We keep losing warehouse jobs because our customers still push their racks around by hand. I want a robot that drives under a rack, lifts it, carries it to the picker and sets it down again, with a sensor mast at one end. It must find its way without markers on the floor. The racks are what they are: 750 mm clear between the legs, underside anywhere from 370 to 390 mm above the floor, up to 1.5 m tall when loaded. It has to lift 500 kg, rack included, and carry 600 kg, because pickers top racks up while they stand on the robot. Lift travel is 100 mm, done in 12 seconds or less. Top speed is 1 m/s.

The floors are dusty, with 5% ramps and 5 mm sills. Empty, it must turn on the spot in a 1.2 m aisle, and it has to pass a 2 m doorway. One charge lasts 8 hours, and it should be full again within 5, from a dock on its own or from a cable. Pickers confirm jobs on it standing up, and anybody must be able to stop it from either side. Keep it under 150 kg, which is what the hoist in our service van takes.

We'll build 300 a year, and I need the build cost under 9,000 euros each. We're a sheet-metal and machining shop. There is 10,000 euros for tooling for the whole product, and two fitters do the assembly, so please don't plan on anything that needs a big mould or a third pair of hands.

**Design reasoning**

**Fitting under the rack**

The lowest rack underside is at 370 mm, so I put the deck's top at 340 when down and 440 when up. That leaves 30 mm to drive in under the lowest rack and lifts the highest one 50 mm. The deck is 656 wide, which leaves 47 mm to each leg.

The mast has to stay outside the rack, so it stands at the rear and the robot drives in nose first. Its scanner looks out above 1.74 m. A 1.5 m rack with its underside at 370 rises 70 mm, to 1.57 m, so the scanner sees over it. A second scanner sits low on the nose, in front of a raised tier that covers the lift. I taper that tier toward the front. From the scanner's axis the view is then about 230 degrees; a tier with a full-width front in the same place would leave about 197.

For the 1.2 m aisle the drive wheels go at mid-length. The farthest deck corner is then 532 mm from the turning centre, a circle of 1.06 m. With the drive wheels 320 mm further back the circle would be 1.64 m.

**Keeping the drive wheels loaded**

Robot and load weigh (600 + 135) × 9.81 = 7.21 kN. Two drive wheels and four casters on a rigid frame would leave the drive wheels hanging at the first dip. Springs could press them down, but the 2.7 kN that I want there under full load is more than the empty robot's 1.3 kN, so it would stand up on its springs. Instead a rocker on each side carries the drive wheel at one end and the rear caster at the other. Measured at the swivel axes, the drive wheels bear 37%, the rear casters 33% and the front ones 30%, at any load that sits centred. Grip at a friction of 0.6 is about 1.6 kN.

The rockers are milled from 30 mm 6061 plate, since both bores must be parallel. The worst section is at the first caster screw: 1.4 kN × 67 mm / (21 × 26² / 6) = 40 MPa, where 6061-T6 yields at 240. Each turns on a 20 mm ground pin in two flanged bushes, and rubber bumpers end its swing at 5 degrees up and 3 down.

The wheels are bought geared hub servos, 152 mm across, with driver and brake inside, rated 23 N m and 50 peak. 1 m/s is 126 rpm. With 2% rolling drag, cruising takes 144 N, or 5.5 N m a wheel. A 5% ramp adds 360 N, which makes 19 N m. The 5 mm sill is the hard case: from rest, a 100 mm caster needs 0.48 of its load as push. Going forward that is 42 N m a wheel. Reversing, the rear casters bear more and ask 50, and rolling drag takes it past the peak.

**Lifting level**

500 kg plus the moving carriage is about 5.1 kN. A scissor with 400 mm arms folded to 50 mm starts at 7 degrees and needs 5.1 / tan 7.2° = 40 kN of push. Four upright screws need only the 5.1 kN. Four motors would mean four drivers and a deck that jams when one lags. So one 400 W servo with a 10:1 reducer drives a 28-tooth pinion, a 114-tooth central gear and a 56-tooth gear on each screw, all module 2. The total ratio is 20:1, so 3000 rpm on Tr20x4 gives 10 mm/s.

The motor's 1.27 N m × 20 × 0.85 is 21.6 N m at the screws. At 30% efficiency that lifts 10 kN; I rate it at 9. The threads lock themselves and the motor has a brake.

Racks never sit quite centred. With 600 kg placed 100 mm off in the worst direction, the nearest screw carries 3.3 kN and the farthest pulls 0.3 kN, so each screw has a double-row 3203 bearing that holds both ways. The nuts are phosphor bronze. Four 20 mm ground posts with ball bushes take the side loads. Braking at the limit of grip puts 340 N on each, or 340 × 145 / 736 = 67 MPa at its tapped foot with the deck up.

The gears hang under a 15 mm 6061 base with every seat bored in one set-up, which fixes their centres. They are hobbed from 42CrMo4. Floor, walls and base shield them from dust, apart from gaps of a millimetre or two, and a bought bellows closes the gap under the deck.

**Frame, hood and deck**

A cast frame would need patterns that eat the tooling money. I weld it from laser-cut S235: two 5 mm webs run its length, tied by bulkheads, cross walls and a 3 mm floor. Threads are tapped after welding. The worst place I find is a web's arm over a front caster when the other front caster hangs free while reversing: 2.0 kN × 134 mm / (5 × 50.5² / 6) = 126 MPa, without counting the caster's pad. With 600 kg 100 mm forward, 3.12 kN makes it 197 of S235's 235 MPa, so the arms need doubling plates unless a sum with pad, welds and corners clears them.

The load goes from the deck through twelve aluminium columns to the lift plate, the screws and the frame. The white hood is therefore only a cover, in 1.5 mm DC01, rolled, folded and welded, and held by four screws. The deck is 18 mm 6061, routed from below to a 5 mm skin with ribs, which saves about 12 kg toward the van's hoist.

The only mould is for the corner lights. The body's corners are alike, so one polycarbonate lens fits all four. Turned parts come from bar, and the screen's housing is milled from ABS.

**Power, stopping and leads**

A 38.4 V, 27 Ah lithium iron phosphate pack stands between the front casters, opposite the mast. The rear plate carries two charging strips for the dock and a socket for the cable. A stop button is sunk in each flank, its head 1 mm inside the surface so that rack legs pass it. At 260 mm up it may be out of reach with a rack on the deck, so the mast carries one more on each side, 1.16 m up. These sit in the sleeve above the tube, where their contacts have room. All four act on a safety relay that opens two contactors in series, and the wheel brakes close.

Leads run in clips on the lift base and through grommets in the webs, with a loop to each hub. The mast's leads run inside it.

**Building and servicing it**

The frame comes first, then front casters and complete rockers from below. The lift is built on the bench, shimmed and bolted in, and its nuts are drawn tight last, once the guide bushes have placed the plate. Electronics, hood, mast, service plate and deck follow. A rocker comes out downward with its wheel after four screws and two plugs, with the hood in place. Grease nipples are reached through the tier cover with the deck up and the bellows peeled back. If the robot is dead, two jack screws lift the drive wheels off the floor so that it can be pushed.

**Check against the brief**

The model that follows still lacks the changes asked for below. Those to the front casters, webs' arms, battery pack, scanners and hand lowering hold up its release.

- Rack fit: met in width and height, 656 mm in 750, deck at 340 under 370. The racks' length has still to be asked: the mast stands 358 mm behind the middle, so one over 0.7 m long sits forward of centre.
- Lift 500 kg by 100 mm: met by calculation, 5.1 of 9 kN, in 10 of 12 s.
- Carry 600 kg: missed on uneven floors with these front casters, otherwise to be tested. The frame needs a load test on three supports, as welds and sharp corners are not in my sums.
- 1 m/s and 5% ramp: met by calculation, 19 of 23 N m.
- 5 mm sill: forward to be tested with a centred load; missed from rest with 600 kg 100 mm forward, at 3.6 kN × 0.48 × 38 mm = 66 of 50 N m, and in reverse with a full load. Both need a run-up. Stronger hubs would slip, as 2 × (50 + 5.5) N m / 0.076 m = 1.5 kN is all the grip that 7.21 × (385 / 535) × (135 / 285) = 2.5 kN on the drive wheels gives in reverse. So the control draws away from the sill and comes back at 0.3 m/s, where 735 kg hold 33 J and raising even 3.6 kN by 5 mm takes 18; this is to be tested in dust.
- Aisle and doorway: met, 1.06 m in 1.2 and 1.79 m under 2.
- Sight over the rack: met, from 1.74 m over 1.57. Finding its way without markers: to be tested.
- 8 hours: missed, as 1037 Wh / 130 W is 8.0 h with no reserve. It needs a pack of more watt-hours, sized from the measured draw, and a charger and charging socket to match, as this socket takes only 7 A. Casters, nose and lift leave no room for a larger case, so the nose must be redrawn unless denser cells fit this one.
- Recharge: missed with everything left on. 27 Ah / 6.5 A = 4.2 h, but computer, scanners, cameras, screen, lights, relay and sensors draw about 49 W meanwhile, or 1.3 A, which makes it 5.2 h. The new charger must cover this too. Docking on its own: to be tested.
- Dust: to be tested.
- Screen for standing pickers: met, centred 1.08 m up. Stop from either side: there is a button in each flank, 260 mm up, and one on each side of the mast, 1.16 m up. Reaching them with a rack on the deck is to be tested.
- Mass: estimated at 135 kg of 150, to be weighed once the new casters, pack and scanners are in.
- Cost and tooling: not costed, which must be done before release. One lift motor, cut sheet and a single small mould serve them.
- Assembly by two fitters: to be tested and timed, as 300 a year is more than one every working day.

The weak spots are these. A full load centred only 11 mm forward can put a lone front caster past its 250 kg. Front casters for at least 400 kg are needed, no taller than these, as 100 mm forward puts (7.21 × 150 + 5.89 × 100) / 465 = 3.6 kN on one. Braking adds to that and must be reckoned in before they are chosen; the webs' arms must be reckoned again as well, and the rear casters with the load to one side. The deck cannot be lowered by hand without power, so it needs a hand release on the motor's brake and a crank for one lift screw. Only the buttons open the stop circuit; the scanners are for navigation, so work among people needs a risk assessment first. Safety scanners must watch the path ahead and behind, on a relay that restarts by itself when the path is clear, as the stop circuit waits for its reset button. Nose and rear must be redrawn to hold them; their fields have to be worked out, and their price weighs on the 9,000 euros.

design.py (build123d, millimetres) builds the pieces and their assembly, and ends with product, the parts list, where each made piece names the folder of its shop programs. Its other words: bodies: what moves as one, the first standing still; joins: how the copies of a body hold; joints: a tree, each at 0 in the pose drawn; holds_by: the pair that keeps a setting, or hand, or load; stops: copies that meet at the end of a range; couples: gears, screws, belts and cables; rolls: how it runs on the floor; cables: drawn only; order: each copy with the way it comes from, and how far; show: about six seconds of the product at work; along: threaded on before the wire is fixed; slings: cloth or cord fast to two bodies; carries: the load of its use; yearly: how many are made in a year; spec: the ratings, loads, sizes and flows of such a product; drives: what moves each axis; tools: tool points with their payload. Part 1 of 4:

FILE: design.py
"""600 kg lifting mobile robot with a sensor mast. It drives toward -y; its left side is +x."""

import math

from build123d import *


# ---------------------------------------------------------------- hood
BODY_W, BODY_L, BODY_R = 640, 910, 85
SKIRT_Z, BASE_TOP, TIER_TOP = 56, 188, 294
SKIN = 1.5  # sheet of the hood, sleeve and wedge
FRAME_TOP = BASE_TOP - SKIN
FLANK = 65  # half the length over which the upper tier is flush with the skirt
NOSE = (100, -370)  # front corner of the upper tier
TAIL = (130, 315)  # rear corner of the upper tier
TAB_W, TAB_L, TAB_SCREW, TAB_SHARES = 30, 45, 35, (0.3, 0.72)  # tabs under the tier cover
COVER_T, COVER_FLANK = 2, 120
HOOD_SCREW_X, HOOD_LUG, HOOD_EAR = 163, (26, 24), (30, -36)  # inside the tier; an ear's length and angle
GREASE_WAY, JACK_WAY = 26, 8  # holes for a grease gun in the cover, and for a 5 mm key in the top plate
LIGHT_L, LIGHT_T, LIGHT_H, LIGHT_Z = 127, 12, 23, 165
LIGHT_SCREW, LIGHT_SCREW_Z = 22, 11  # from the end of the corner's arc, and above the lens's foot
LIGHT_WALL, LIGHT_DRAFT, LIGHT_GAP, LIGHT_RIB, LIGHT_PILOT, LED_R = 3, 0.5, 0.6, 4.5, (1.8, 8.5), 75
LIGHT_ROOM, LIGHT_LEAN = LIGHT_H - LIGHT_WALL, 3  # under the lens's top; degrees of its ends' inner edges, where the mould's halves shut
CAMERA_W, CAMERA_H, CAMERA_Z, CAMERA_LENS = 83, 20, 134, 24
CAMERA_DEEP, CAMERA_SCREW, BRACKET_T = 24, 22.5, 2
NOSE_SLOT_W, NOSE_SLOT_H, NOSE_SLOT_Z = 90, 20, 210
HATCH_W, HATCH_H, HATCH_Z, HATCH_SHARE = 150, 56, 255, 0.76
HATCH_SCREW, HATCH_LUG_T = 67, 4
STOP_Z, STOP_HEAD_D = 260, 30
CUP_D = 60  # wide enough for fingers to turn the head, and for the heel of a hand to press it
CUP_DEEP, CUP_WALL, STOP_HOLE, STOP_KEY = 38.5, 2, 22.3, (3.2, 24.1)  # IEC 60947-5-1 panel hole with its keyway
SCANNER_W, SCANNER_BASE, SCANNER_H, SCANNER_Y = 60, 40, 82, -417
SEAT_W, SEAT_L, SEAT_T, SEAT_GAP = 86, 66, 3, 5
SEAT_SCREW, SCANNER_SCREWS, LEAD_HOLE = (37, 15), [(-20, -20), (20, 20)], 20  # the hole passes an M12 plug
LEAD_Y, CAMERA_WAY = 2, 14

# Service plate on the rear face
SERVICE_W, SERVICE_H, SERVICE_T, SERVICE_Z, SERVICE_SCREW = 300, 104, 2, 120, (140, 35)
BLOCK_W, BLOCK_H, BLOCK_T, BLOCK_R, BLOCK_SCREW, BLOCK_Y = 130, 56, 12, 8, 56, -12
STRIP_L, STRIP_W, STRIP_T, STRIP_SUNK, STRIP_SCREW = 90, 16, 6, 2, (28, 12)
STRIP_PLAY, STRIP_SINK_D = 0.4, 2.24 * 4  # ISO 10642 M4
BUTTONS_AT, LATCHING_AT, SOCKET_AT = [(82, -19), (112, -19)], [(-82, 19), (82, 19)], (-82, -19)  # power, reset; main switch, brake release
SONARS_AT, SONAR_D, SONAR_DEEP, REAR_CAMERA_Y, REAR_BRACKET = [(-112, 19), (112, 19)], 18, 30, 30, (46, 61)  # the bracket's legs and feet
M4_NUT_T, TERMINAL_T, TERMINAL_L, TERMINAL_BARREL = 3.2, 0.8, 11, 3.3
WAVE_WASHER = (4.3, 9, 0.5)  # DIN 137: keeps each strip's screws tight as the block creeps

# ---------------------------------------------------------------- deck
DECK_W, DECK_L, DECK_T, DECK_Z, DECK_BEVEL = 656, 920, 18, 322, 14
NOTCH_W, NOTCH_Y, NOTCH_R = 176, 324, 10
COLUMN_AT, COLUMN_GROUP = (140, 200), (20, 45)
DECK_SINK_D, DECK_SINK = 20, 10
DECK_SKIN, POCKET_R = 5, 20
POCKETS = [(10, 128, -430, -220), (152, 300, -430, -220), (10, 108, -180, -12), (172, 300, -180, -12),
           (10, 108, 12, 180), (172, 300, 12, 180), (10, 128, 220, 304), (152, 300, 220, 430)]  # x and y, from and to
BELLOWS = [(88, -335), (285, -108), (285, 108), (110, 290)]
BELLOWS_H = DECK_Z - TIER_TOP - COVER_T  # 25 is left for fingers at the lower stop
PLEATS, PLEAT_DEEP, PLEAT_CLOTH, CUFF_W, CUFF_T, BELLOWS_TOP_T = 5, 20, 3, 23, 3, 1

# ---------------------------------------------------------------- mast
MAST_W, MAST_D, MAST_Y = 150, 50, 386
MAST_WALL, MAST_R, MAST_TOP, MAST_GAP = 2, 4, 1105, 1  # the gap is a rivet nut's head
FOOT_W, FOOT_L, FOOT_T, FOOT_SCREW, MAST_WAY = 226, 118, 8, (98, 42), (110, 30)
MAST_Z, FOOT_GAP, FOOT_WASHER = FRAME_TOP + FOOT_T, 1.5, (8.4, 16, 1.6)  # the foot stands on the frame, in an opening of the hood
SOCKET_T, SOCKET_TOP, PLUG_D, PLUG_Z = 3, 373, 22, 339
SOCKET_GAP = 0.2  # the tube is welded into the socket
GUSSET_X, GUSSET_T, GUSSET_FOOT, GUSSET_HEAD = 31, 5, 28, 20
SLEEVE_Z, SLEEVE_TOP, SLEEVE_SCREW_Z, SLEEVE_SIDE_Y = 975, 1694, (986, 1036, 1086), 14
MAST_STOP_Z = 1160  # above the tube, so that the contacts have room in the sleeve
WINDOW_W, WINDOW_H, WINDOW_Z, CAP_T, CAP_SCREW = 60, 30, 1624, SKIN, 64
CAP_LUG = (24, 30, 4)
PANE_LAP, PANE_T, SCREEN_WAY_Z = 8, 2, 930
WEDGE_W, WEDGE_Z, WEDGE_SLOPE, WEDGE_L, WEDGE_LIP, WEDGE_STEP = 144, 880, 40, 137, 40, 26
WEDGE_FOOT, WEDGE_SLOT = 77, 8  # the sleeve passes between wedge and tube
PANEL_W, PANEL_H, PANEL_T, PANEL_R, PANEL_LEAN = 200, 155, 36, 15, 16
PANEL_BACK_T, PANEL_FACE, PANEL_ROOM, PANEL_EDGE, PANEL_PILOT = 2, 3, (174, 139, 8), 4, (2.3, 10)
PANEL_SCREWS = [(x, y) for y in (-62, 0, 62) for x in (-93, 93)]
SCREEN, SCREEN_VIEW = (165, 104, 14), (155, 87, 4)  # 7 inch
SOCKET_W, SOCKET_D = MAST_W + 2 * (SOCKET_GAP + SOCKET_T), MAST_D + 2 * (SOCKET_GAP + SOCKET_T)
SLEEVE_W, SLEEVE_D = MAST_W + 2 * (MAST_GAP + SKIN), MAST_D + 2 * (MAST_GAP + SKIN)

# ---------------------------------------------------------------- wheels
WHEEL_D, WHEEL_W, WHEEL_X = 152, 50, 286
CASTER_D, CASTER_TRAIL, CASTER_X, CASTER_Y = 100, 35, 210, (-350, 320)
CASTER_W, CASTER_H, CASTER_PLATE, CASTER_SCREW = 32, 128, (100, 85, 4), (40, 30)

# Suspension. On each side a rocker carries the drive wheel and the rear caster, so that the drive
# wheels bear 37% of the robot and of its load, the rear casters 33% and the front ones 30%.
HUB_D, HUB_FLANGE_D, HUB_FLANGE_T, HUB_PCD, HUB_L, HUB_LEAD = 68, 98, 10, 82, 55, 43
HUB_X = WHEEL_X - WHEEL_W / 2 - HUB_FLANGE_T - 1
ROCKER_T, ROCKER_BOSS_R, ROCKER_ROOF_R, ROCKER_TAIL_H, ROCKER_FILLET = 30, 50, 38, 26, 10
ROCKER_X, PIVOT_Y, PIVOT_Z = HUB_X - ROCKER_T / 2, 150, 105
ROCKER_UP, ROCKER_DOWN = 5, 3  # degrees: the wheel follows a sill of 20 and a dip of 12
ROCKER_BELLY, ROCKER_NECK = [(10, -32), (95, -8)], (82, 100, 116)  # from the pivot: the underside; the roof's end, the tail's top and its seat
ROCKER_PAD_T, ROCKER_PAD_L, ROCKER_PAD_SCREWS = 10, 92, (-32, 0, 32)
PIN_D, PIN_L, PIN_PRESS = 20, 86, 0.04
BUSH_D, BUSH_L, BUSH_FLANGE_D, BUSH_FLANGE_T, BUSH_PLAY = 23, 21.5, 30, 1.5, 0.2
BUMPER_D, BUMPER_T, BUMPER_HOLE, BUMPER_Y, JACK_L = 30, 5, 11, 56, 30
PIVOT_SEAT_Z, PIVOT_SEAT_T, PIVOT_SEAT_X = PIVOT_Z + ROCKER_ROOF_R + BUMPER_T, 10, 284
PIVOT_BLOCK_T, PIVOT_BLOCK_W, PIVOT_BLOCK_UNDER, PIVOT_SCREW, PIVOT_DOWEL_DEEP = 25, 64, 19, 22, 13
PIVOT_BLOCK_X = ROCKER_T / 2 + BUSH_PLAY + BUSH_FLANGE_T  # from the rocker's middle to a block's face

# ---------------------------------------------------------------- frame
FLOOR_T, FLOOR_TOP, TONGUE_X, SKIRT_GAP = 3, 62, 118, 1.5  # the floor's edges back the skirt against a kick
FLOOR_X, TONGUE_Y = BODY_W / 2 - SKIN - SKIRT_GAP, BODY_L / 2 - SKIN - SKIRT_GAP
PLATE_T, WEB_X, BULKHEAD_X, BULKHEAD_FOOT = 5, 183, 296, 253  # WEB_X is the web's inner face
WELL_X, WELL_Y = WEB_X + PLATE_T + 4, -WHEEL_D / 2 - 8  # the floor is open here, and a rocker comes out downward with the hood in place
CASTER_SWING, CASTER_PAD_T, CASTER_PAD_W = 94, 8, 106
BAY_Y = (CASTER_Y[0] + CASTER_SWING + PLATE_T, CASTER_Y[1] - CASTER_SWING - PLATE_T)  # between the bulkheads
ARM_Z, ARM_Y = CASTER_H + CASTER_PAD_T, (-398, 442)
REAR_ARM, CROSS_BAR_Z, HALVING_Z = [(275, 147), (370, 152)], 160, 166  # the arm's underside clears the rocker's pad
MAST_PAD_T, MAST_PAD_L, MAST_PAD_WAY = 10, 112, (110, 64)
WAY_Y, WAY_Z = (-212, -45), 127  # cable ways in the webs: to the front bay, and to the hub
RAIL_W, RAIL_T, RAIL_L, RAIL_SCREW_X, RAIL_SCREW_Y, DOWEL_Y, DOWEL_D = 20, 12, 330, 172, (-155, 0, 155), 40, 5
RAIL_SHIM, RAIL_HOLE, DOWEL_SLOT = (6.06, 12, 1), 7, 8  # shims are chosen so that the lift base lies untwisted; holes and slot take up the welding
CROSS_WALL_T = 5

# ---------------------------------------------------------------- lift
STROKE, OVERTRAVEL = 100, 1  # the hard stops lie beyond both ends of the stroke
LIFT_Z, LIFT_T, LIFT_W, LIFT_L = 112, 15, 362, 406  # top of the lift base, and its sizes
RAIL_TOP = LIFT_Z - LIFT_T - RAIL_SHIM[2]
PLATE_Z, LIFT_PLATE_T, LIFT_PLATE_W, LIFT_PLATE_L, LIFT_WINDOW = 155, 15, 350, 436, (152, 360, 20)
PLATE_TOP = PLATE_Z + LIFT_PLATE_T
MODULE, PINION_TEETH, CENTRAL_TEETH, SCREW_TEETH, BACKLASH = 2, 28, 114, 56, 0.08
SCREW_AT = (102, 136)  # 170 from the middle, the centre distance of 114 and 56 teeth
PINION_Y = MODULE * (CENTRAL_TEETH + PINION_TEETH) / 2
KEY_SLIP = 0.02  # of a keyed gear's reamed bore
GEAR_Z, GEAR_W, GEAR_HUB_D, GEAR_H, GEAR_BORE, GEAR_HOLE_D, GEAR_HOLE_PCD = 78, 12, 24, 24, 15, 25, 66
PINION_W, PINION_H, PINION_HUB_D, PINION_BORE = 14, 29, 22, 14
CENTRAL_HUB_D, CENTRAL_HUB, CENTRAL_HOLE_D, CENTRAL_HOLE_PCD = 50, (-12, 16), 60, 136
KEY, KEY_Z = (5, 20, 3, 2.3), 90  # DIN 6885: width, length, depth in shaft and in hub
SCREW_GEAR = (SCREW_TEETH, GEAR_W, GEAR_HUB_D, GEAR_H, GEAR_BORE + KEY_SLIP, KEY)
PINION_GEAR = (PINION_TEETH, PINION_W, PINION_HUB_D, PINION_H, PINION_BORE + KEY_SLIP, KEY)
B3203, B6003 = (17, 40, 17.5), (17, 35, 10)  # bore, outside, width. One 3203 holds a screw both ways
AXLE_BEARING_Z, AXLE_SPIGOT_D, AXLE_THREAD = 71, 16, (8, 16)
AXLE_SEAT, CENTRAL_SEAT = AXLE_BEARING_Z - LIFT_Z + LIFT_T, AXLE_BEARING_Z - GEAR_Z  # the bearings' lower face, on the axle and in the gear
AXLE_GROOVE, CENTRAL_GROOVE = (16.2, AXLE_SEAT - 1.1, AXLE_SEAT), (37, CENTRAL_SEAT - 1.6, CENTRAL_SEAT)  # DIN 471 and DIN 472: diameter, from, to
HOUSING_D, HOUSING_H, HOUSING_SPIGOT_D, HOUSING_PCD, HOUSING_SHOULDER_D = 76, 14, 50, 63, 34
SCREW_Z = GEAR_Z + GEAR_H + B3203[2]  # the screw's shoulder on its bearing
HOUSING_GROOVE = (42.5, SCREW_Z - LIFT_Z, SCREW_Z - LIFT_Z + 1.85)  # DIN 472
THREAD_D, LEAD, THREAD_DEPTH, THREAD_TIP, THREAD_ANGLE = 20, 4, 2.25, 1.45, 30  # Tr20x4, ISO 2904
THREAD_FROM, THREAD_TO, SCREW_COLLAR_D, SCREW_COLLAR_H, SCREW_RELIEF_D, SCREW_END_THREAD = 20, 168, 23, 12, 15, (6, 16)
THREAD_PHASE = THREAD_FROM + 1  # where the groove crosses +x
THREAD_CHAMFER = 2.5  # both ends of screw and nut, to beyond the thread's root, so that it leaves no feather edge
NUT_D, NUT_L, NUT_BORE, NUT_FLANGE_D, NUT_FLANGE_T, NUT_PCD = 30, 34, 16, 52, 12, 42
NUT_FLOAT, NUT_SCREW_HOLE = 1, 6  # a nut finds its own place on its screw before it is drawn tight
NUT_FLAT, NIPPLE_THREAD, GREASE_BORE = 25, (6, 7.5), 3  # from the axis to the nipple's seat
NUT_PHASE = (THREAD_PHASE + LEAD / 2 + SCREW_Z - PLATE_Z) % LEAD  # half a lead from the groove of the screw
GEAR_NIPPLE_ANGLE, NIPPLE_REACH = -100, 8  # over the central gear's teeth; from an angled nipple's seat to its head
GUIDE_AT, GUIDE_D, GUIDE_SEAT_D, GUIDE_SUNK = (148, 86), 20, 20.02, 6
SLIDER_D, SLIDER_L, SLIDER_FLANGE_D, SLIDER_FLANGE_T, SLIDER_PCD, SLIDER_SINK = 32, 42, 54, 8, 43, 5.1  # flanged ball bush LMF20
GUIDE_TOP = PLATE_TOP + SLIDER_FLANGE_T + STROKE + OVERTRAVEL
GUIDE_L, GUIDE_THREAD = GUIDE_TOP - LIFT_Z + GUIDE_SUNK, (10, 20)
STOP_POST_AT, STOP_POST_D, COLUMN_D, POST_THREAD = (160, 178), 20, 28, (8, 18)
STOP_POST_L = PLATE_Z - LIFT_Z - OVERTRAVEL
MOTOR_W, REDUCER_H, MOTOR_H, MOTOR_PILOT_D, MOTOR_PCD = 60, 62, 116, 40, 52
SWITCH_X, SWITCH_Y, SWITCH_Z, SWITCH_SCREW, SWITCH_BRACKET_T = -25, 60, 181, 9.5, 3
BRACKET_SCREWS = [(SWITCH_X + 18, SWITCH_Y + y) for y in (-11, 11)]
FLAG_SCREWS = [(x, SWITCH_Y + 14) for x in (-97, -85)]
DRIVER_AT, DRIVER = (12, -85), (36, 120, 80)

# ---------------------------------------------------------------- supply and controls
BATTERY, BATTERY_Y, TRAY_T, STRAP_W, STRAP_SCREW = (180, 140, 222), -292, 2, 50, (107, 14)
BATTERY_PAD_T, BATTERY_PAD_FITTED, BATTERY_PAD_W = 5, 3.5, 25  # foam, squeezed 30%
BATTERY_Z = FLOOR_TOP + TRAY_T + BATTERY_PAD_FITTED
FUSE_AT, FUSE = (FOOT_SCREW[0], MAST_Y), (40, 72, 38)  # behind the service plate; a driver reaches its screws through the mast pad's holes
CONTACTORS_AT, CONTACTOR, CONTACTOR_STUD = [(46, MAST_Y), (-46, MAST_Y)], (40, 40, 52), 9
PRECHARGE_AT, PRECHARGE = (-FOOT_SCREW[0], MAST_Y), (36, FUSE[1], 24)
DIODE_AT, DIODE = (0, MAST_Y), (30, 40, 14)
RELAY_AT, RELAY = (268, -170), (23, 99, 114)
RESISTOR_AT, RESISTOR = (224, -150), (40, 84, 20)
CONVERTER_AT, CONVERTER = (-226, -140), (56, 74, 32)
SPEAKER_AT, SPEAKER = (-286, -200), (40, 48, 22)
COMPUTER_Y, COMPUTER, EAR, EAR_T = 278, (150, 100, 44), 6, 2  # a case's screws stand EAR beyond its ends
PORTS = {"front camera": (-60, 28), "board": (-40, 28), "antenna": (-22, 28), "screen": (-10, 28), "rear camera": (2, 28), "top scanner": (14, 28), "low scanner": (60, 28),
         "supply": (-60, 12), "speaker": (-70, 28)}  # on the computer's rear face, across and above the floor
CLIP, CLIP_WALL, CLIP_L = (28, 18), 2, 14  # room in a cable clip
LANE_X, LANE_CLIPS, LOOM_Z, LOOM_CLIPS, LIGHT_CLIP = 50, (75, 165), 207, (0.2, 0.8), (300, 280)
SHELF_W, SHELF_H, SHELF_SCREW = 184, 58, (107, 28)
BOARD_W, BOARD_L, BOARD_T, BOARD_R, BOARD_HOLE, BOARD_GAP = 150, 90, 1.6, 2, 3.2, 8
BOARD_SCREWS = [(x, y) for y in (-24, 24) for x in (-62, 0, 62)]
BOARD_Z = FLOOR_TOP + SHELF_H + BOARD_GAP
PLUGS = {"right hub": (-62, -1), "supply": (-51, -1), "upper switch": (-41, -1), "lower switch": (-31, -1), "lift driver": (20, -1), "safety relay": (41, -1), "left hub": (62, -1),
         "right sonar": (-68, 1), "buttons": (-53, 1), "computer": (-38, 1), "precharge": (-28, 1), "contactor 2": (-17, 1), "contactor 1": (24, 1), "mast stops": (37, 1), "charger": (50, 1),
         "left sonar": (68, 1)}  # place along the board, and its front or rear edge; the hood's two plugs are at its ends

# ---------------------------------------------------------------- threads and fits
PITCH = {3: 0.5, 4: 0.7, 5: 0.8, 6: 1, 8: 1.25, 10: 1.5}
CORE = {3: 2.5, 4: 3.3, 5: 4.2, 6: 5, 8: 6.8, 10: 8.5}
CLEAR = {3: 3.4, 4: 4.5, 5: 5.5, 6: 6.6, 8: 9, 10: 11}
CLINCH = {3: (4.2, 6.3, 1.5), 4: (5.4, 7.9, 2), 5: (6.4, 8.7, 2)}  # hole, body, height
RIVET_NUT_HOLE = 7
SLIP, RUN = 0.03, 0.05  # off the shaft of a locating and of a running fit
PRESS, JOURNAL = 0.02, 0.01  # the ring that turns is pressed: off its seat (N7), or on its journal (k5)
SLIDE = 0.01  # the ring that stands slides: on its seat (H7), or off its axle (g6)
PINION_WASHER, AXLE_WASHER, GEAR_WASHER = (5.3, 15, 2), (8.4, 21, 4), (6.6, 22, 2)  # DIN 7349 twice, DIN 440
SCANNER_GROMMET, SCREEN_GROMMET, WEB_GROMMET = (LEAD_HOLE, 15, 25, SKIN), (25, 19, 31, MAST_WALL), (25, 19, 28, PLATE_T)  # hole, bore, flange, sheet; slit where a plug has gone first
LEAD_IN = 0.5
EDGE_BREAK = 0.3  # where a hand meets a cut edge; sheets that are too large for the tumbler are brushed at the bench
LOW = (Align.CENTER, Align.CENTER, Align.MIN)
HIGH = (Align.CENTER, Align.CENTER, Align.MAX)


# ================================================================ helpers
def four(x, y):
    return [(-x, -y), (x, -y), (-x, y), (x, y)]


def polar(radius, angle):
    return Vector(radius * math.cos(math.radians(angle)), radius * math.sin(math.radians(angle)))


def circle_of(pcd, count, start=0):
    return [tuple(polar(pcd / 2, start + 360 * k / count))[:2] for k in range(count)]


def shifted(places, by):
    return [(x + u, y + v) for x, y in places for u, v in by]


def both_sides(half):
    """The whole outline, anticlockwise, from its half at +x."""
    return [*half, *[(-x, y) for x, y in reversed(half)]]


def ears(at, size):
    """Where the two screws of a bought case stand."""
    return [(at[0], at[1] + side * (size[1] / 2 + EAR)) for side in (-1, 1)]


def folded(points, t, radius=None):
    """Section of a bent sheet that lies to the left of the line through points; the bends' inner radius is t."""
    line, radius = [Vector(p) for p in points], radius or t
    ways = [(b - a).normalized() for a, b in zip(line, line[1:])]
    lefts = [Vector(-w.Y, w.X) for w in ways]
    far = [p + (a + b) * (t / (1 + a.dot(b))) for p, a, b in zip(line, [lefts[0], *lefts], [*lefts, lefts[-1]])]
    with BuildSketch() as section:
        Polygon(*line, *reversed(far), align=None)
        for near, other, a, b in zip(line[1:], far[1:], ways, ways[1:]):
            outside, inside = (near, other) if a.cross(b).Z > 0 else (other, near)
            fillet(section.vertices().sort_by_distance(outside)[0], radius + t)
            fillet(section.vertices().sort_by_distance(inside)[0], radius)
    return section.sketch


def cut_edges(sheet, t):
    """The edges that bound a sheet's two sides, less the holes of screws and pressed-in nuts."""
    edges = [edge for face in sheet.faces() if 2 * face.area > t * sum(e.length for e in face.edges()) for edge in face.edges()]
    return ShapeList(edge for edge in edges if edges.count(edge) == 1 and not (edge.is_closed and 2 * edge.radius < CLEAR[6] + 0.1))


def half_section(*points):
    """The (diameter, z) outline of a round piece, ready to revolve about z."""
    with BuildSketch(Plane.XZ) as section:
        Polygon(*[(d / 2, z) for d, z in points], align=None)
    return section.sketch


def ring_groove(floor, z0, z1, seat_d):
    return half_section((seat_d, z0), (floor, z0), (floor, z1), (seat_d, z1))


def body_outline(inset):
    with BuildSketch() as outline:
        RectangleRounded(BODY_W - 2 * inset, BODY_L - 2 * inset, BODY_R - inset)
    return outline.sketch


def blind_thread(d, depth):
    """A tapped hole at the current locations, drilled three pitches deeper."""
    Cylinder(d / 2, depth, align=HIGH, mode=Mode.SUBTRACT)
    Cylinder(CORE[d] / 2, depth + 3 * PITCH[d], align=HIGH, mode=Mode.SUBTRACT)


def holes(places, d):
    with Locations(*places):
        Hole(d / 2)


def circles(places, d):
    with Locations(*places):
        Circle(d / 2, mode=Mode.SUBTRACT)


def underside(z=0):
    return Location((0, 0, z), (180, 0, 0))


def keyway(key, shaft_d, z):
    """The floor of a keyway on the +x side of a shaft along z."""
    return Plane((shaft_d / 2 - key[2], 0, z), x_dir=(0, 0, 1), z_dir=(1, 0, 0)).location


def on_wall(a, b, share, z):
    """A plane across the tier's wall from a to b: x points inward, y up."""
    way = (Vector(b) - Vector(a)).normalized()
    return Plane(Vector(a) + (Vector(b) - Vector(a)) * share + Vector(0, 0, z), x_dir=(-way.Y, way.X, 0), z_dir=way)


def tab_planes(wall, z, shares=TAB_SHARES):
    return [p for share in shares for p in (on_wall(*wall[:2], share, z), on_wall(*wall[2:], 1 - share, z))]


def tab_screws(wall):
    return [tuple(p.from_local_coords((TAB_SCREW, 0, 0)))[:2] for p in tab_planes(wall, 0)]


def hatch_plane(z):
    across = on_wall(*FRONT_WALL[:2], HATCH_SHARE, z)
    return Plane(across.origin, x_dir=across.z_dir, z_dir=-across.x_dir)


def gear_outline(teeth):
    """Involute teeth of 20 degrees, one of them on +x."""
    pitch = MODULE * teeth / 2
    base, root, tip = pitch * math.cos(math.radians(20)), pitch - 1.25 * MODULE, pitch + MODULE
    involute = lambda r: math.tan(math.acos(base / r)) - math.acos(base / r)
    half = lambda r: math.degrees((math.pi * MODULE / 2 - BACKLASH) / (2 * pitch) + involute(pitch) - involute(max(r, base)))
    start = max(base, root)
    radii = [start + (tip - start) * (k / 5) ** 1.5 for k in range(6)]
    edges = []
    for middle in (360 * k / teeth for k in range(teeth)):
        for side in (-1, 1):
            edges.append(Edge.make_spline([polar(r, middle + side * half(r)) for r in radii]))
            if start > root:
                edges.append(Edge.make_line(polar(root, middle + side * half(root)), polar(start, middle + side * half(root))))
        edges.append(Edge.make_three_point_arc(*[polar(tip, middle + k * half(tip)) for k in (-1, 0, 1)]))
        edges.append(Edge.make_three_point_arc(*[polar(root, middle + a) for a in (half(root), 180 / teeth, 360 / teeth - half(root))]))
    return Face(Wire(edges))


def thread_grooves(root_d, open_d, first, turns):
    """Turns of a right-hand trapezoidal groove that crosses +x at z = first."""
    wide = THREAD_TIP / 2 + abs(open_d - root_d) / 2 * math.tan(math.radians(THREAD_ANGLE / 2))
    section = half_section((root_d, -THREAD_TIP / 2), (open_d, -wide), (open_d, wide), (root_d, THREAD_TIP / 2))
    turn = Solid.sweep(section.face(), Edge.make_helix(LEAD, LEAD, root_d / 2), is_frenet=True)
    return [Pos(0, 0, first + k * LEAD) * turn for k in range(turns)]


FRONT_WALL = [(-BODY_W / 2, -FLANK - 1), (-NOSE[0], NOSE[1]), NOSE, (BODY_W / 2, -FLANK - 1)]
REAR_WALL = [(BODY_W / 2, FLANK + 1), TAIL, (-TAIL[0], TAIL[1]), (-BODY_W / 2, FLANK + 1)]
COVER_SCREWS = tab_screws(FRONT_WALL) + tab_screws(REAR_WALL)
DECK_SCREWS = four(*COLUMN_AT) + shifted([(-COLUMN_AT[0], 0), (COLUMN_AT[0], 0)], four(*COLUMN_GROUP))
HOOD_SCREWS = [(side * HOOD_SCREW_X, y) for y in (BAY_Y[0] + HOOD_LUG[1] / 2, MAST_Y) for side in (-1, 1)]
JACKS_AT = [(side * ROCKER_X, PIVOT_Y + BUMPER_Y) for side in (1, -1)]
PIVOT_DOWELS = [(side * (PIVOT_BLOCK_X + PIVOT_BLOCK_T / 2), 0) for side in (-1, 1)]  # from the pivot
PIVOT_SCREWS = shifted(PIVOT_DOWELS, [(0, -PIVOT_SCREW), (0, PIVOT_SCREW)])
CAP_SCREWS = [(-CAP_SCREW, 0), (CAP_SCREW, 0)]
GEAR_NIPPLE_AT = tuple(polar(MODULE * CENTRAL_TEETH / 2, GEAR_NIPPLE_ANGLE))[:2]
GREASE_WAYS = [*four(SCREW_AT[0] - NUT_FLAT - NIPPLE_REACH, SCREW_AT[1]), GEAR_NIPPLE_AT]
CASTERS_AT = [(side * CASTER_X, y) for y in CASTER_Y for side in (-1, 1)]
RAIL_SCREWS = [(side * RAIL_SCREW_X, y) for side in (-1, 1) for y in RAIL_SCREW_Y]
DOWELS_AT = [(-RAIL_SCREW_X, -DOWEL_Y), (RAIL_SCREW_X, DOWEL_Y)]
HOUSING_SCREWS = shifted(four(*SCREW_AT), circle_of(HOUSING_PCD, 3, 90))
NUT_SCREWS = [(x + math.copysign(1, x) * u, y + v) for x, y in four(*SCREW_AT) for u, v in circle_of(NUT_PCD, 3)]  # each nut's flat faces the middle
SLIDER_SCREWS = shifted(four(*GUIDE_AT), circle_of(SLIDER_PCD, 4, 45))
MOTOR_SCREWS = shifted([(0, PINION_Y)], circle_of(MOTOR_PCD, 4, 45))
STRAP_SCREWS = shifted([(0, BATTERY_Y)], four(*STRAP_SCREW))
SHELF_SCREWS = shifted([(0, COMPUTER_Y)], four(*SHELF_SCREW))
COMPUTER_SCREWS = shifted([(0, COMPUTER_Y)], four(COMPUTER[0] / 2 + EAR, 30))
CASES = [(FUSE_AT, FUSE), *[(place, CONTACTOR) for place in CONTACTORS_AT], (PRECHARGE_AT, PRECHARGE), (DIODE_AT, DIODE),
         (RELAY_AT, RELAY), (RESISTOR_AT, RESISTOR), (CONVERTER_AT, CONVERTER), (SPEAKER_AT, SPEAKER)]
CASE_SCREWS = [p for case in CASES for p in ears(*case)]
FLOOR_NUTS = SHELF_SCREWS + COMPUTER_SCREWS + CASE_SCREWS
LIGHT_RUN = LIGHT_L - BODY_R
LIGHT_SCREWS = [Plane((BODY_R - LIGHT_T, -LIGHT_SCREW, LIGHT_SCREW_Z), z_dir=(-1, 0, 0)), Plane((-LIGHT_SCREW, BODY_R - LIGHT_T, LIGHT_SCREW_Z), z_dir=(0, -1, 0))]
SLEEVE_NUTS = [Plane((x, y, z), z_dir=way) for z in SLEEVE_SCREW_Z for x, y, way in
               ((0, -MAST_D / 2, (0, -1, 0)), (-MAST_W / 2, SLEEVE_SIDE_Y, (-1, 0, 0)), (MAST_W / 2, SLEEVE_SIDE_Y, (1, 0, 0)))]
PLUG_WAY, SCREEN_WAY = Plane((0, -MAST_D / 2, PLUG_Z), z_dir=(0, -1, 0)), Plane((0, MAST_D / 2, SCREEN_WAY_Z), z_dir=(0, 1, 0))
MAST_HOLES = [(SLEEVE_NUTS, RIVET_NUT_HOLE), ([PLUG_WAY], PLUG_D + 2), ([SCREEN_WAY], SCREEN_GROMMET[0])]

# The wedge from the side: (y, z) from where it meets the mast
WEDGE_WAY, WEDGE_IN = polar(1, WEDGE_SLOPE), polar(1, WEDGE_SLOPE + 90)
PANEL_OUT, PANEL_UP = polar(1, PANEL_LEAN), polar(1, PANEL_LEAN + 90)
WEDGE_ROOT = Vector(-2 * SKIN * WEDGE_IN.X, 0)
WEDGE_TIP = WEDGE_ROOT + WEDGE_WAY * WEDGE_L
PANEL_FOOT = WEDGE_TIP + PANEL_UP * WEDGE_LIP - PANEL_OUT * WEDGE_STEP
PANEL_MIDDLE = PANEL_FOOT + PANEL_UP * (PANEL_H / 2 + 0.5)


# ================================================================ frame: one weldment
def make_floor(brushed=True):
    front, rear = BAY_Y[0] - PLATE_T, BAY_Y[1] + PLATE_T
    with BuildPart() as floor:
        with BuildSketch() as plan:
            Polygon(*both_sides([(TONGUE_X, -TONGUE_Y), (TONGUE_X, front), (FLOOR_X, front), (FLOOR_X, WELL_Y), (WELL_X, WELL_Y),
                                 (WELL_X, rear), (TONGUE_X, rear), (TONGUE_X, TONGUE_Y)]), align=None)
            fillet(plan.vertices(), 3)
            circles(STRAP_SCREWS, CLINCH[5][0])
            circles(FLOOR_NUTS, CLINCH[4][0])
            circles(shifted([SPEAKER_AT], [(0, 0), *circle_of(22, 6)]), 7)
        extrude(amount=FLOOR_T)
        if brushed:
            chamfer(cut_edges(floor, FLOOR_T), EDGE_BREAK)
    return floor.part


def make_web():
    """Runs the length of the frame; its arms reach out over the casters. Heights are above the ground."""
    halving = BAY_Y[1] + PLATE_T + 0.2
    with BuildPart() as web:
        with BuildSketch(Plane.YZ):
            Polygon((BAY_Y[0], FLOOR_TOP), (BAY_Y[1], FLOOR_TOP), (BAY_Y[1], HALVING_Z), (halving, HALVING_Z), (halving, ARM_Z), *REAR_ARM, (ARM_Y[1], FRAME_TOP - 20), (ARM_Y[1], FRAME_TOP),
                    (ARM_Y[0] + 35, FRAME_TOP), (ARM_Y[0], ARM_Z + 15), (ARM_Y[0], ARM_Z), (BAY_Y[0], ARM_Z), align=None)
            circles([(y, WAY_Z) for y in WAY_Y], WEB_GROMMET[0])
        extrude(amount=PLATE_T / 2, both=True)
    return web.part


def make_bulkhead():
    with BuildPart() as bulkhead:
        with BuildSketch(Plane.XZ):
            Polygon((TONGUE_X + 3, FLOOR_TOP), (BULKHEAD_FOOT, FLOOR_TOP), (BULKHEAD_X, FRAME_TOP - 30), (BULKHEAD_X, FRAME_TOP), (150, FRAME_TOP), (TONGUE_X + 3, ARM_Z), align=None)
            with Locations((WEB_X + PLATE_T / 2, ARM_Z)):  # takes the web's arm
                Rectangle(PLATE_T + 0.2, FRAME_TOP, align=(Align.CENTER, Align.MIN), mode=Mode.SUBTRACT)
            circles([(222, 95)], 36)
        extrude(amount=PLATE_T / 2, both=True)
    return bulkhead.part


def make_rear_bulkhead():
    """Ties the webs together, and its arms carry the pivot seats."""
    knee = ROCKER_X - ROCKER_T / 2 - 4
    with BuildPart() as bulkhead:
        with BuildSketch(Plane.XZ) as side:
            Polygon(*both_sides([(TONGUE_X + 3, CROSS_BAR_Z), (TONGUE_X + 3, FLOOR_TOP), (WELL_X, FLOOR_TOP), (knee, PIVOT_SEAT_Z), (BULKHEAD_X, PIVOT_SEAT_Z), (BULKHEAD_X, FRAME_TOP)]), align=None)
            fillet(side.vertices().filter_by_position(Axis.Y, CROSS_BAR_Z - 1, CROSS_BAR_Z + 1), 15)
            with Locations(*[(way * (WEB_X + PLATE_T / 2), HALVING_Z) for way in (-1, 1)]):  # halved with the webs' arms
                Rectangle(PLATE_T + 0.2, FRAME_TOP, align=(Align.CENTER, Align.MIN), mode=Mode.SUBTRACT)
        extrude(amount=PLATE_T / 2, both=True)
    return bulkhead.part


def make_cross_wall():
    """Stiffens the floor between the webs, and closes the gears' chamber at one end of the lift base."""
    with BuildPart() as wall:
        with BuildSketch(Plane.XZ):
            Rectangle(2 * WEB_X, RAIL_TOP - FLOOR_TOP, align=(Align.CENTER, Align.MIN))
        extrude(amount=CROSS_WALL_T)
    return wall.part


def make_pivot_seat():
    """The origin lies over the pivot, in the middle of the plate; on the right it is turned over."""
    inner, outer, front, rear = WEB_X + PLATE_T - ROCKER_X, PIVOT_SEAT_X - ROCKER_X, -BUMPER_Y - BUMPER_D / 2 - 2, BAY_Y[1] - PIVOT_Y
    with BuildPart() as seat:
        with BuildSketch():
            Polygon((inner, front), (BUMPER_D / 2, front), (outer, -PIVOT_BLOCK_W / 2), (outer, rear), (inner, rear), align=None)
            circles(PIVOT_SCREWS, 8)
            circles(PIVOT_DOWELS, DOWEL_D)
            circles([(0, BUMPER_Y)], 10)
        extrude(amount=PIVOT_SEAT_T / 2, both=True)
    return seat.part


def make_caster_pad():
    with BuildPart() as pad:
        with BuildSketch() as plan:
            with Locations((0, -CASTER_SWING)):
                Rectangle(CASTER_PAD_W, CASTER_SWING + 44, align=(Align.CENTER, Align.MIN))
            fillet(plan.vertices().group_by(Axis.Y)[-1], 12)
            circles(four(*CASTER_SCREW), 8)
        extrude(amount=CASTER_PAD_T)
    return pad.part


def make_mast_pad():
    with BuildPart() as pad:
        with BuildSketch():
            Rectangle(2 * WEB_X, MAST_PAD_L)
            RectangleRounded(*MAST_PAD_WAY, 10, mode=Mode.SUBTRACT)
            circles(four(*FOOT_SCREW), 8)
            circles(shifted(HOOD_SCREWS[2:], [(0, -MAST_Y)]), 5)
        extrude(amount=MAST_PAD_T)
    return pad.part


def make_lift_rail():
    x = RAIL_SCREW_X - (WEB_X - RAIL_W / 2)
    with BuildPart() as rail:
        Box(RAIL_W, RAIL_L, RAIL_T, align=HIGH)
        holes([(x, y) for y in RAIL_SCREW_Y], 6)
        holes([(x, DOWEL_Y)], DOWEL_D)
    return rail.part


def make_hood_lug():
    with BuildPart() as lug:
        Box(*HOOD_LUG, PLATE_T, align=HIGH)
        Hole(5 / 2)
    return lug.part


# ================================================================ suspension
ROCKER_HUB = Vector(-PIVOT_Y, WHEEL_D / 2 - PIVOT_Z)  # rearward and up, from the pivot
ROCKER_SEAT, ROCKER_CASTER = CASTER_H + ROCKER_PAD_T - PIVOT_Z, CASTER_Y[1] - PIVOT_Y


def rocker_roof(x, tilt):
    """A point of the face that lies flat on a bumper when the rocker has turned by tilt."""
    return x, (ROCKER_ROOF_R - abs(x) * math.sin(math.radians(tilt))) / math.cos(math.radians(tilt))


def make_rocker():
    """The origin lies on the pivot, in the middle of the plate; x points rearward and y up. Either face seats a hub."""
    (roof, back, seat), end, top = ROCKER_NECK, ROCKER_CASTER + ROCKER_PAD_L / 2, ROCKER_SEAT + ROCKER_TAIL_H
    ridge = polar(ROCKER_ROOF_R / math.cos(math.radians(ROCKER_UP + ROCKER_DOWN) / 2), 90 + (ROCKER_UP - ROCKER_DOWN) / 2)
    corners = [*ROCKER_BELLY, (seat, ROCKER_SEAT), (end, ROCKER_SEAT), (end, top), (back, top), rocker_roof(roof, ROCKER_DOWN)]
    with BuildPart() as rocker:
        with BuildSketch() as side:
            Polygon(ROCKER_HUB + polar(ROCKER_BOSS_R, -70), *corners, ridge, rocker_roof(-roof, ROCKER_UP), ROCKER_HUB + polar(ROCKER_BOSS_R, 100), align=None)
            fillet([side.vertices().sort_by_distance(corners[k])[0] for k in (0, 1, 2, 5, 6)], ROCKER_FILLET)
            with Locations(ROCKER_HUB):
                Circle(ROCKER_BOSS_R)
                Circle(HUB_D / 2, mode=Mode.SUBTRACT)
                circles(circle_of(HUB_PCD, 6), CLEAR[6])
            Circle((PIN_D - PIN_PRESS) / 2, mode=Mode.SUBTRACT)
        extrude(amount=ROCKER_T / 2, both=True)
        chamfer(rocker.edges().filter_by(GeomType.CIRCLE).filter_by(lambda edge: edge.is_closed and edge.radius > CLEAR[6]), 0.3)
        holes([Location((ROCKER_CASTER + y, top, 0), (-90, 0, 0)) for y in ROCKER_PAD_SCREWS], CLEAR[8])
    return rocker.part


def make_rocker_pad():
    with BuildPart() as pad:
        with BuildSketch():
            RectangleRounded(CASTER_PAD_W, ROCKER_PAD_L, 12)
            circles(four(*CASTER_SCREW) + [(ROCKER_X - CASTER_X, y) for y in ROCKER_PAD_SCREWS], 8)
        extrude(amount=ROCKER_PAD_T)
    return pad.part


def make_pivot_pin():
    with BuildPart() as pin:
        Cylinder(PIN_D / 2, PIN_L)
        chamfer(pin.edges().filter_by(GeomType.CIRCLE), 2 * LEAD_IN)
    return pin.part


def make_pivot_block():
    """z is the pin's axis and y up; the bush's flange seats on z = 0. It swivels on its dowel until both bores are in line."""
    top = PIVOT_SEAT_Z - PIVOT_Z
    with BuildPart() as block:
        with BuildSketch():
            with Locations((0, top)):
                RectangleRounded(PIVOT_BLOCK_W, top + PIVOT_BLOCK_UNDER, 2, align=(Align.CENTER, Align.MAX))
            Circle(BUSH_D / 2, mode=Mode.SUBTRACT)
        extrude(amount=-PIVOT_BLOCK_T)
        Cone(BUSH_D / 2, BUSH_D / 2 + 1, 1, align=HIGH, mode=Mode.SUBTRACT)
        with Locations(Location((0, top, -PIVOT_BLOCK_T / 2), (-90, 0, 0))):
            holes([(-PIVOT_SCREW, 0), (PIVOT_SCREW, 0)], CLEAR[8])
            Cylinder((DOWEL_D + SLIP) / 2, PIVOT_DOWEL_DEEP, align=HIGH, mode=Mode.SUBTRACT)
    return block.part


def make_bumper():
    with BuildPart() as bumper:
        Cylinder(BUMPER_D / 2, BUMPER_T, align=LOW)
        Hole(BUMPER_HOLE / 2)
    return bumper.part


# ================================================================ lift
def make_lift_base():
    """Its top is z = 0. The gears run under it."""
    with BuildPart() as base:
        with BuildSketch():
            RectangleRounded(LIFT_W, LIFT_L, 8)
            circles(four(*SCREW_AT), HOUSING_SPIGOT_D)
            circles([(0, PINION_Y)], MOTOR_PILOT_D)
            circles([(0, 0)], AXLE_SPIGOT_D)
            circles(four(*GUIDE_AT), CLEAR[10])
            circles(four(*STOP_POST_AT), CLEAR[8])
            circles(RAIL_SCREWS, RAIL_HOLE)
            circles(MOTOR_SCREWS, CLEAR[5])
            circles(DOWELS_AT[1:], DOWEL_D + SLIP)
            with Locations(DOWELS_AT[0]):  # points at the other dowel
                SlotOverall(DOWEL_SLOT, DOWEL_D + SLIP, math.degrees(math.atan2(DOWEL_Y, RAIL_SCREW_X)), mode=Mode.SUBTRACT)
            circles([GEAR_NIPPLE_AT], NIPPLE_THREAD[0])
            circles(HOUSING_SCREWS, 5)
            circles(BRACKET_SCREWS + ears(DRIVER_AT, DRIVER), 4)
        extrude(amount=-LIFT_T)
        with Locations(*four(*GUIDE_AT)):
            Cylinder(GUIDE_SEAT_D / 2, GUIDE_SUNK, align=HIGH, mode=Mode.SUBTRACT)
    return base.part


def make_lift_plate():
    with BuildPart() as plate:
        with BuildSketch():
            RectangleRounded(LIFT_PLATE_W, LIFT_PLATE_L, 30)
            RectangleRounded(*LIFT_WINDOW, mode=Mode.SUBTRACT)
            circles(four(*SCREW_AT), NUT_D + NUT_FLOAT)
            circles(four(*GUIDE_AT), SLIDER_D)
            circles(DECK_SCREWS, CLEAR[8])
            circles(NUT_SCREWS, NUT_SCREW_HOLE)
            circles(SLIDER_SCREWS, 5)
            circles(FLAG_SCREWS, 4)
        extrude(amount=LIFT_PLATE_T)
    return plate.part


def housing_profile():
    """(diameter, z) up the outside, then down the bore; z = 0 is the lift base's top."""
    d, bore, seat, c = HOUSING_SPIGOT_D - SLIP, B3203[1] + SLIDE, SCREW_Z - B3203[2] - LIFT_Z, LEAD_IN
    outside = [(d - 2 * c, -HOUSING_H), (d, c - HOUSING_H), (d, 0), (HOUSING_D, 0), (HOUSING_D, HOUSING_H - c), (HOUSING_D - 2 * c, HOUSING_H)]
    return outside, [(bore + 2 * c, HOUSING_H), (bore, HOUSING_H - c), (bore, seat), (HOUSING_SHOULDER_D, seat), (HOUSING_SHOULDER_D, -HOUSING_H)]


def make_bearing_housing():
    outside, bore = housing_profile()
    with BuildPart() as housing:
        revolve(half_section(*outside, *bore), Axis.Z)
        revolve(ring_groove(*HOUSING_GROOVE, B3203[1] + SLIDE), Axis.Z, mode=Mode.SUBTRACT)
        holes(circle_of(HOUSING_PCD, 3, 90), CLEAR[5])
    return housing.part


def lift_screw_profile():
    """(diameter, z) from the gear's end up; z = 0 rests on the bearing. Both steps end short, so that the gear's hub clamps the inner ring."""
    end, step, journal, c = GEAR_Z + 0.5 - SCREW_Z, 0.5 - B3203[2], B3203[0] + JOURNAL, LEAD_IN
    return [(GEAR_BORE - 2 * c, end), (GEAR_BORE, end + c), (GEAR_BORE, step), (journal - 2 * c, step), (journal, step + c), (journal, 0),
            (SCREW_COLLAR_D, 0), (SCREW_COLLAR_D, SCREW_COLLAR_H), (SCREW_RELIEF_D, SCREW_COLLAR_H), (SCREW_RELIEF_D, THREAD_FROM),
            (THREAD_D, THREAD_FROM + THREAD_CHAMFER), (THREAD_D, THREAD_TO - THREAD_CHAMFER), (SCREW_RELIEF_D, THREAD_TO)]


def make_lift_screw():
    profile = lift_screw_profile()
    width, length = KEY[:2]
    with BuildPart() as screw:
        revolve(half_section((0, profile[0][1]), *profile, (0, THREAD_TO)), Axis.Z)
        with Locations(underside(profile[0][1])):
            blind_thread(*SCREW_END_THREAD)
        with BuildSketch(keyway(KEY, GEAR_BORE, KEY_Z - SCREW_Z)):
            SlotOverall(length, width)
        extrude(amount=width, mode=Mode.SUBTRACT)
        add(thread_grooves(THREAD_D - 2 * THREAD_DEPTH, THREAD_D + 1, THREAD_PHASE - LEAD, (THREAD_TO - THREAD_FROM) // LEAD + 2), mode=Mode.SUBTRACT, clean=False)
    return screw.part


NIPPLE_SEAT = Plane((-NUT_FLAT, 0, -NUT_FLANGE_T / 2), x_dir=(0, 0, 1), z_dir=(-1, 0, 0)).location


def lift_nut_profile():
    """(diameter, z) up the outside; the lift plate rests on z = 0."""
    top = NUT_L - NUT_FLANGE_T
    return [(NUT_FLANGE_D, -NUT_FLANGE_T), (NUT_FLANGE_D, 0), (NUT_D, 0), (NUT_D, top - 2 * LEAD_IN), (NUT_D - 4 * LEAD_IN, top)]


def lift_nut_bore():
    """(diameter, z) down the bore."""
    top, mouth = NUT_L - NUT_FLANGE_T, NUT_BORE + 2 * THREAD_CHAMFER
    return [(mouth, top), (NUT_BORE, top - THREAD_CHAMFER), (NUT_BORE, THREAD_CHAMFER - NUT_FLANGE_T), (mouth, -NUT_FLANGE_T)]


def make_lift_nut():
    with BuildPart() as nut:
        revolve(half_section(*lift_nut_profile(), *lift_nut_bore()), Axis.Z)
        holes(circle_of(NUT_PCD, 3), 5)
        with Locations(NIPPLE_SEAT):
            Box(2 * NUT_FLANGE_T, NUT_FLANGE_D, NUT_FLAT, align=LOW, mode=Mode.SUBTRACT)
            blind_thread(*NIPPLE_THREAD)
            Cylinder(GREASE_BORE / 2, NUT_FLAT, align=HIGH, mode=Mode.SUBTRACT)
        for groove in thread_grooves(NUT_BORE + 2 * THREAD_DEPTH, NUT_BORE - 1, NUT_PHASE - (NUT_FLANGE_T // LEAD + 2) * LEAD, NUT_L // LEAD + 3):
            add(groove, mode=Mode.SUBTRACT, clean=False)
    return nut.part


def keyed_gear(teeth, width, hub_d, height, bore, key):
    with BuildPart() as gear:
        extrude(gear_outline(teeth), width, dir=(0, 0, 1))
        Cylinder(hub_d / 2, height, align=LOW)
        Hole(bore / 2)
        Box(bore / 2 + key[3], key[0], height, align=(Align.MIN, Align.CENTER, Align.MIN), mode=Mode.SUBTRACT)
        with Locations((0, 0, height)):
            Cone(bore / 2, bore / 2 + 0.3, 0.3, align=HIGH, mode=Mode.SUBTRACT)
    return gear.part


def make_screw_gear():
    with BuildPart() as gear:
        add(keyed_gear(*SCREW_GEAR))
        holes(circle_of(GEAR_HOLE_PCD, 6), GEAR_HOLE_D)
    return gear.part


def make_pinion():
    return keyed_gear(*PINION_GEAR)


def central_bore():
    """(diameter, z) from the bottom up: two bearings stand against the shoulder."""
    (low, high), shoulder = CENTRAL_HUB, CENTRAL_SEAT + 2 * B6003[2]
    return [(B6003[1] + 2 * LEAD_IN, low), (B6003[1] - PRESS, low + LEAD_IN), (B6003[1] - PRESS, shoulder), (30, shoulder), (30, high)]


def make_central_gear():
    low, high = CENTRAL_HUB
    with BuildPart() as gear:
        extrude(gear_outline(CENTRAL_TEETH), GEAR_W, dir=(0, 0, 1))
        revolve(half_section((0, low), (CENTRAL_HUB_D, low), (CENTRAL_HUB_D, high), (0, high)), Axis.Z)
        revolve(half_section((0, low), *central_bore(), (0, high)), Axis.Z, mode=Mode.SUBTRACT)
        revolve(ring_groove(*CENTRAL_GROOVE, B6003[1] - PRESS), Axis.Z, mode=Mode.SUBTRACT)
        holes(circle_of(CENTRAL_HOLE_PCD, 6), CENTRAL_HOLE_D)
    return gear.part

def gear_axle_profile():
    """(diameter, z) from the bottom up; z = 0 is the underside of the lift base."""
    low, shoulder, d, c = AXLE_SEAT - 4, AXLE_SEAT + 2 * B6003[2], AXLE_SPIGOT_D - SLIP, LEAD_IN
    return [(B6003[0] - 2 * c, low), (B6003[0] - SLIDE, low + c), (B6003[0] - SLIDE, shoulder), (22, shoulder), (22, -2.5), (32, -2.5), (32, 0),
            (d, 0), (d, LIFT_T - 1 - c), (d - 2 * c, LIFT_T - 1)]


def make_gear_axle():
    profile = gear_axle_profile()
    with BuildPart() as axle:
        revolve(half_section((0, profile[0][1]), *profile, (0, profile[-1][1])), Axis.Z)
        revolve(ring_groove(*AXLE_GROOVE, B6003[0] - SLIDE), Axis.Z, mode=Mode.SUBTRACT)
        with Locations((0, 0, profile[-1][1])):
            blind_thread(*AXLE_THREAD)
    return axle.part


def post(d, length, thread, deep, ends=2):
    with BuildPart() as bar:
        Cylinder(d / 2, length, align=LOW)
        chamfer(bar.edges().filter_by(GeomType.CIRCLE), LEAD_IN)
        with Locations(*[underside(), Location((0, 0, length))][:ends]):
            blind_thread(thread, deep)
    return bar.part


def make_guide_post():
    return post(GUIDE_D, GUIDE_L, *GUIDE_THREAD)


def make_stop_post():
    return post(STOP_POST_D, STOP_POST_L, *POST_THREAD, ends=1)


def make_deck_column():
    return post(COLUMN_D, DECK_Z - PLATE_TOP, *POST_THREAD)


def make_switch_bracket():
    """The origin lies on the lift base, under the face that carries the switches."""
    heights = [SWITCH_Z - LIFT_Z, SWITCH_Z - LIFT_Z + STROKE]
    with BuildPart() as bracket:
        extrude(Plane.XZ * folded([(0, heights[1] + 9), (0, 0), (27, 0)], SWITCH_BRACKET_T), 19, both=True)
        holes(shifted(BRACKET_SCREWS, [(-SWITCH_X, -SWITCH_Y)]), CLEAR[4])
        holes([Location((0, side * SWITCH_SCREW, z), (0, 90, 0)) for z in heights for side in (-1, 1)], 3)
    return bracket.part


def make_switch_flag():
    """The origin lies on the lift plate, under the blade's middle plane."""
    start, end = FLAG_SCREWS[0][0] - SWITCH_X - 8, FLAG_SCREWS[1][0] - SWITCH_X + 8
    with BuildPart() as flag:
        extrude(Plane.YZ.offset(start) * folded([(-SKIN / 2, 20), (-SKIN / 2, 0), (22, 0)], SKIN), end - start)
        with Locations((start, 0, 6)):
            Box(-13 - start, SKIN, 14, align=(Align.MIN, Align.CENTER, Align.MIN))
        holes(shifted(FLAG_SCREWS, [(-SWITCH_X, -SWITCH_Y)]), CLEAR[4])
    return flag.part


# ================================================================ deck
def deck_pockets():
    """Middle and size of each pocket in the deck's underside."""
    return [((side * (x0 + x1) / 2, (y0 + y1) / 2), (x1 - x0, y1 - y0)) for x0, x1, y0, y1 in POCKETS for side in (-1, 1)]


def deck_outline():
    with BuildSketch() as outline:
        RectangleRounded(DECK_W, DECK_L, BODY_R)
        with Locations((0, NOTCH_Y)):
            RectangleRounded(NOTCH_W, DECK_L, NOTCH_R, align=(Align.CENTER, Align.MIN), mode=Mode.SUBTRACT)
    return outline.sketch


def notch_rim(deck):
    """The edges of the deck's top round the mast."""
    return deck.edges().group_by(Axis.Z)[-1].filter_by(lambda edge: edge.center().Y > NOTCH_Y - 1 and abs(edge.center().X) < NOTCH_W / 2 + 1)


def make_deck():
    with BuildPart() as deck:
        with BuildSketch():
            RectangleRounded(DECK_W, DECK_L, BODY_R)
        extrude(amount=DECK_T)
        chamfer(deck.edges().group_by(Axis.Z)[-1], DECK_BEVEL)
        extrude(deck_outline(), DECK_T, mode=Mode.INTERSECT)  # the mast's notch
        chamfer(deck.edges().group_by(Axis.Z)[0] + notch_rim(deck), EDGE_BREAK)
        with BuildSketch():
            for middle, size in deck_pockets():
                with Locations(middle):
                    RectangleRounded(*size, POCKET_R)
        extrude(amount=DECK_T - DECK_SKIN, mode=Mode.SUBTRACT)
        with Locations(*[(x, y, DECK_T) for x, y in DECK_SCREWS]):
            CounterBoreHole(CLEAR[8] / 2, DECK_SINK_D / 2, DECK_SINK)
    return deck.part


# ================================================================ hood: one weldment, its seams ground flush
def skirt_band():
    """The skirt all round, less the corner lights. Heights are above the ground."""
    with BuildPart() as band:
        with BuildSketch(Plane.XY.offset(SKIRT_Z)):
            add(body_outline(0))
            add(body_outline(SKIN), mode=Mode.SUBTRACT)
        extrude(amount=BASE_TOP - SKIRT_Z)
        with Locations(*[(x, y, LIGHT_Z) for x, y in four(BODY_W / 2, BODY_L / 2)]):
            Box(2 * LIGHT_L, 2 * LIGHT_L, LIGHT_H, align=LOW, mode=Mode.SUBTRACT)
    return band.part


def make_skirt(brushed=True):
    with BuildPart() as skirt:
        add(skirt_band())
        split(bisect_by=Plane.XZ.offset(LIGHT_L - BODY_L / 2), keep=Keep.TOP)
        with Locations(*[(side * (BODY_W - SKIN) / 2, 0, BASE_TOP) for side in (-1, 1)]):
            Box(SKIN, 2 * FLANK, TIER_TOP - BASE_TOP, align=LOW)
        holes([Location((0, 0, STOP_Z), (0, 90, 0))], CUP_D)
        with BuildSketch(Plane.XZ):
            with Locations((0, CAMERA_Z)):
                SlotOverall(CAMERA_W + 1, CAMERA_H + 1)
        extrude(amount=BODY_L, mode=Mode.SUBTRACT)
        if brushed:
            chamfer(cut_edges(skirt, SKIN), EDGE_BREAK)
    return skirt.part


def make_rear_skirt(brushed=True):
    with BuildPart() as skirt:
        add(skirt_band())
        split(bisect_by=Plane.XZ.offset(LIGHT_L - BODY_L / 2), keep=Keep.BOTTOM)
        with BuildSketch(Plane.XZ):
            with Locations((0, SERVICE_Z)):
                RectangleRounded(SERVICE_W - 44, SERVICE_H - 20, 6)
                with Locations(*four(*SERVICE_SCREW)):
                    Circle(CLINCH[4][0] / 2)
        extrude(amount=-BODY_L, mode=Mode.SUBTRACT)
        if brushed:
            chamfer(cut_edges(skirt, SKIN), EDGE_BREAK)
    return skirt.part


def make_top_plate(brushed=True):
    with BuildPart() as plate:
        with BuildSketch():
            add(body_outline(SKIN))
            with Locations(*four(BODY_W / 2, BODY_L / 2)):
                Rectangle(2 * LIGHT_L, 2 * LIGHT_L, mode=Mode.SUBTRACT)
            add(body_outline(LIGHT_T))
            Polygon(*both_sides([(NOSE[0] - 2, NOSE[1] + 4), (BODY_W / 2 - 12, -FLANK), (BODY_W / 2 - 12, FLANK), (TAIL[0] - 2, TAIL[1] - 4)]), align=None, mode=Mode.SUBTRACT)
            for screw, angle in zip(HOOD_SCREWS, (180 - HOOD_EAR[1], HOOD_EAR[1])):
                with Locations(Vector(screw) + polar(HOOD_EAR[0] / 2, angle)):
                    SlotCenterToCenter(HOOD_EAR[0], HOOD_LUG[1], rotation=angle)
            circles(HOOD_SCREWS, CLEAR[6])
            with Locations((0, SCANNER_Y)):
                circles(four(*SEAT_SCREW), CLINCH[4][0])
                circles([(0, LEAD_Y)], LEAD_HOLE)
            circles(JACKS_AT, JACK_WAY)
            with Locations((0, MAST_Y)):
                RectangleRounded(FOOT_W + 2 * FOOT_GAP, FOOT_L + 2 * FOOT_GAP, 12 + FOOT_GAP, mode=Mode.SUBTRACT)
        extrude(amount=SKIN)
        if brushed:
            chamfer(cut_edges(plate, SKIN), EDGE_BREAK)
    return plate.part


def tier_wall(line):
    height, relief = TIER_TOP - BASE_TOP, 3 * SKIN
    with BuildPart() as wall:
        extrude(folded(line, SKIN), height, dir=(0, 0, 1))
        for plane in tab_planes(line, height):
            with Locations(plane):
                Box(10, 2 * relief, TAB_W + 2 * SKIN, mode=Mode.SUBTRACT)
            extrude(plane * folded([(TAB_L, 0), (0, 0), (0, -relief)], SKIN), TAB_W / 2, both=True)
        holes(tab_screws(line), CLINCH[4][0])
    return wall.part
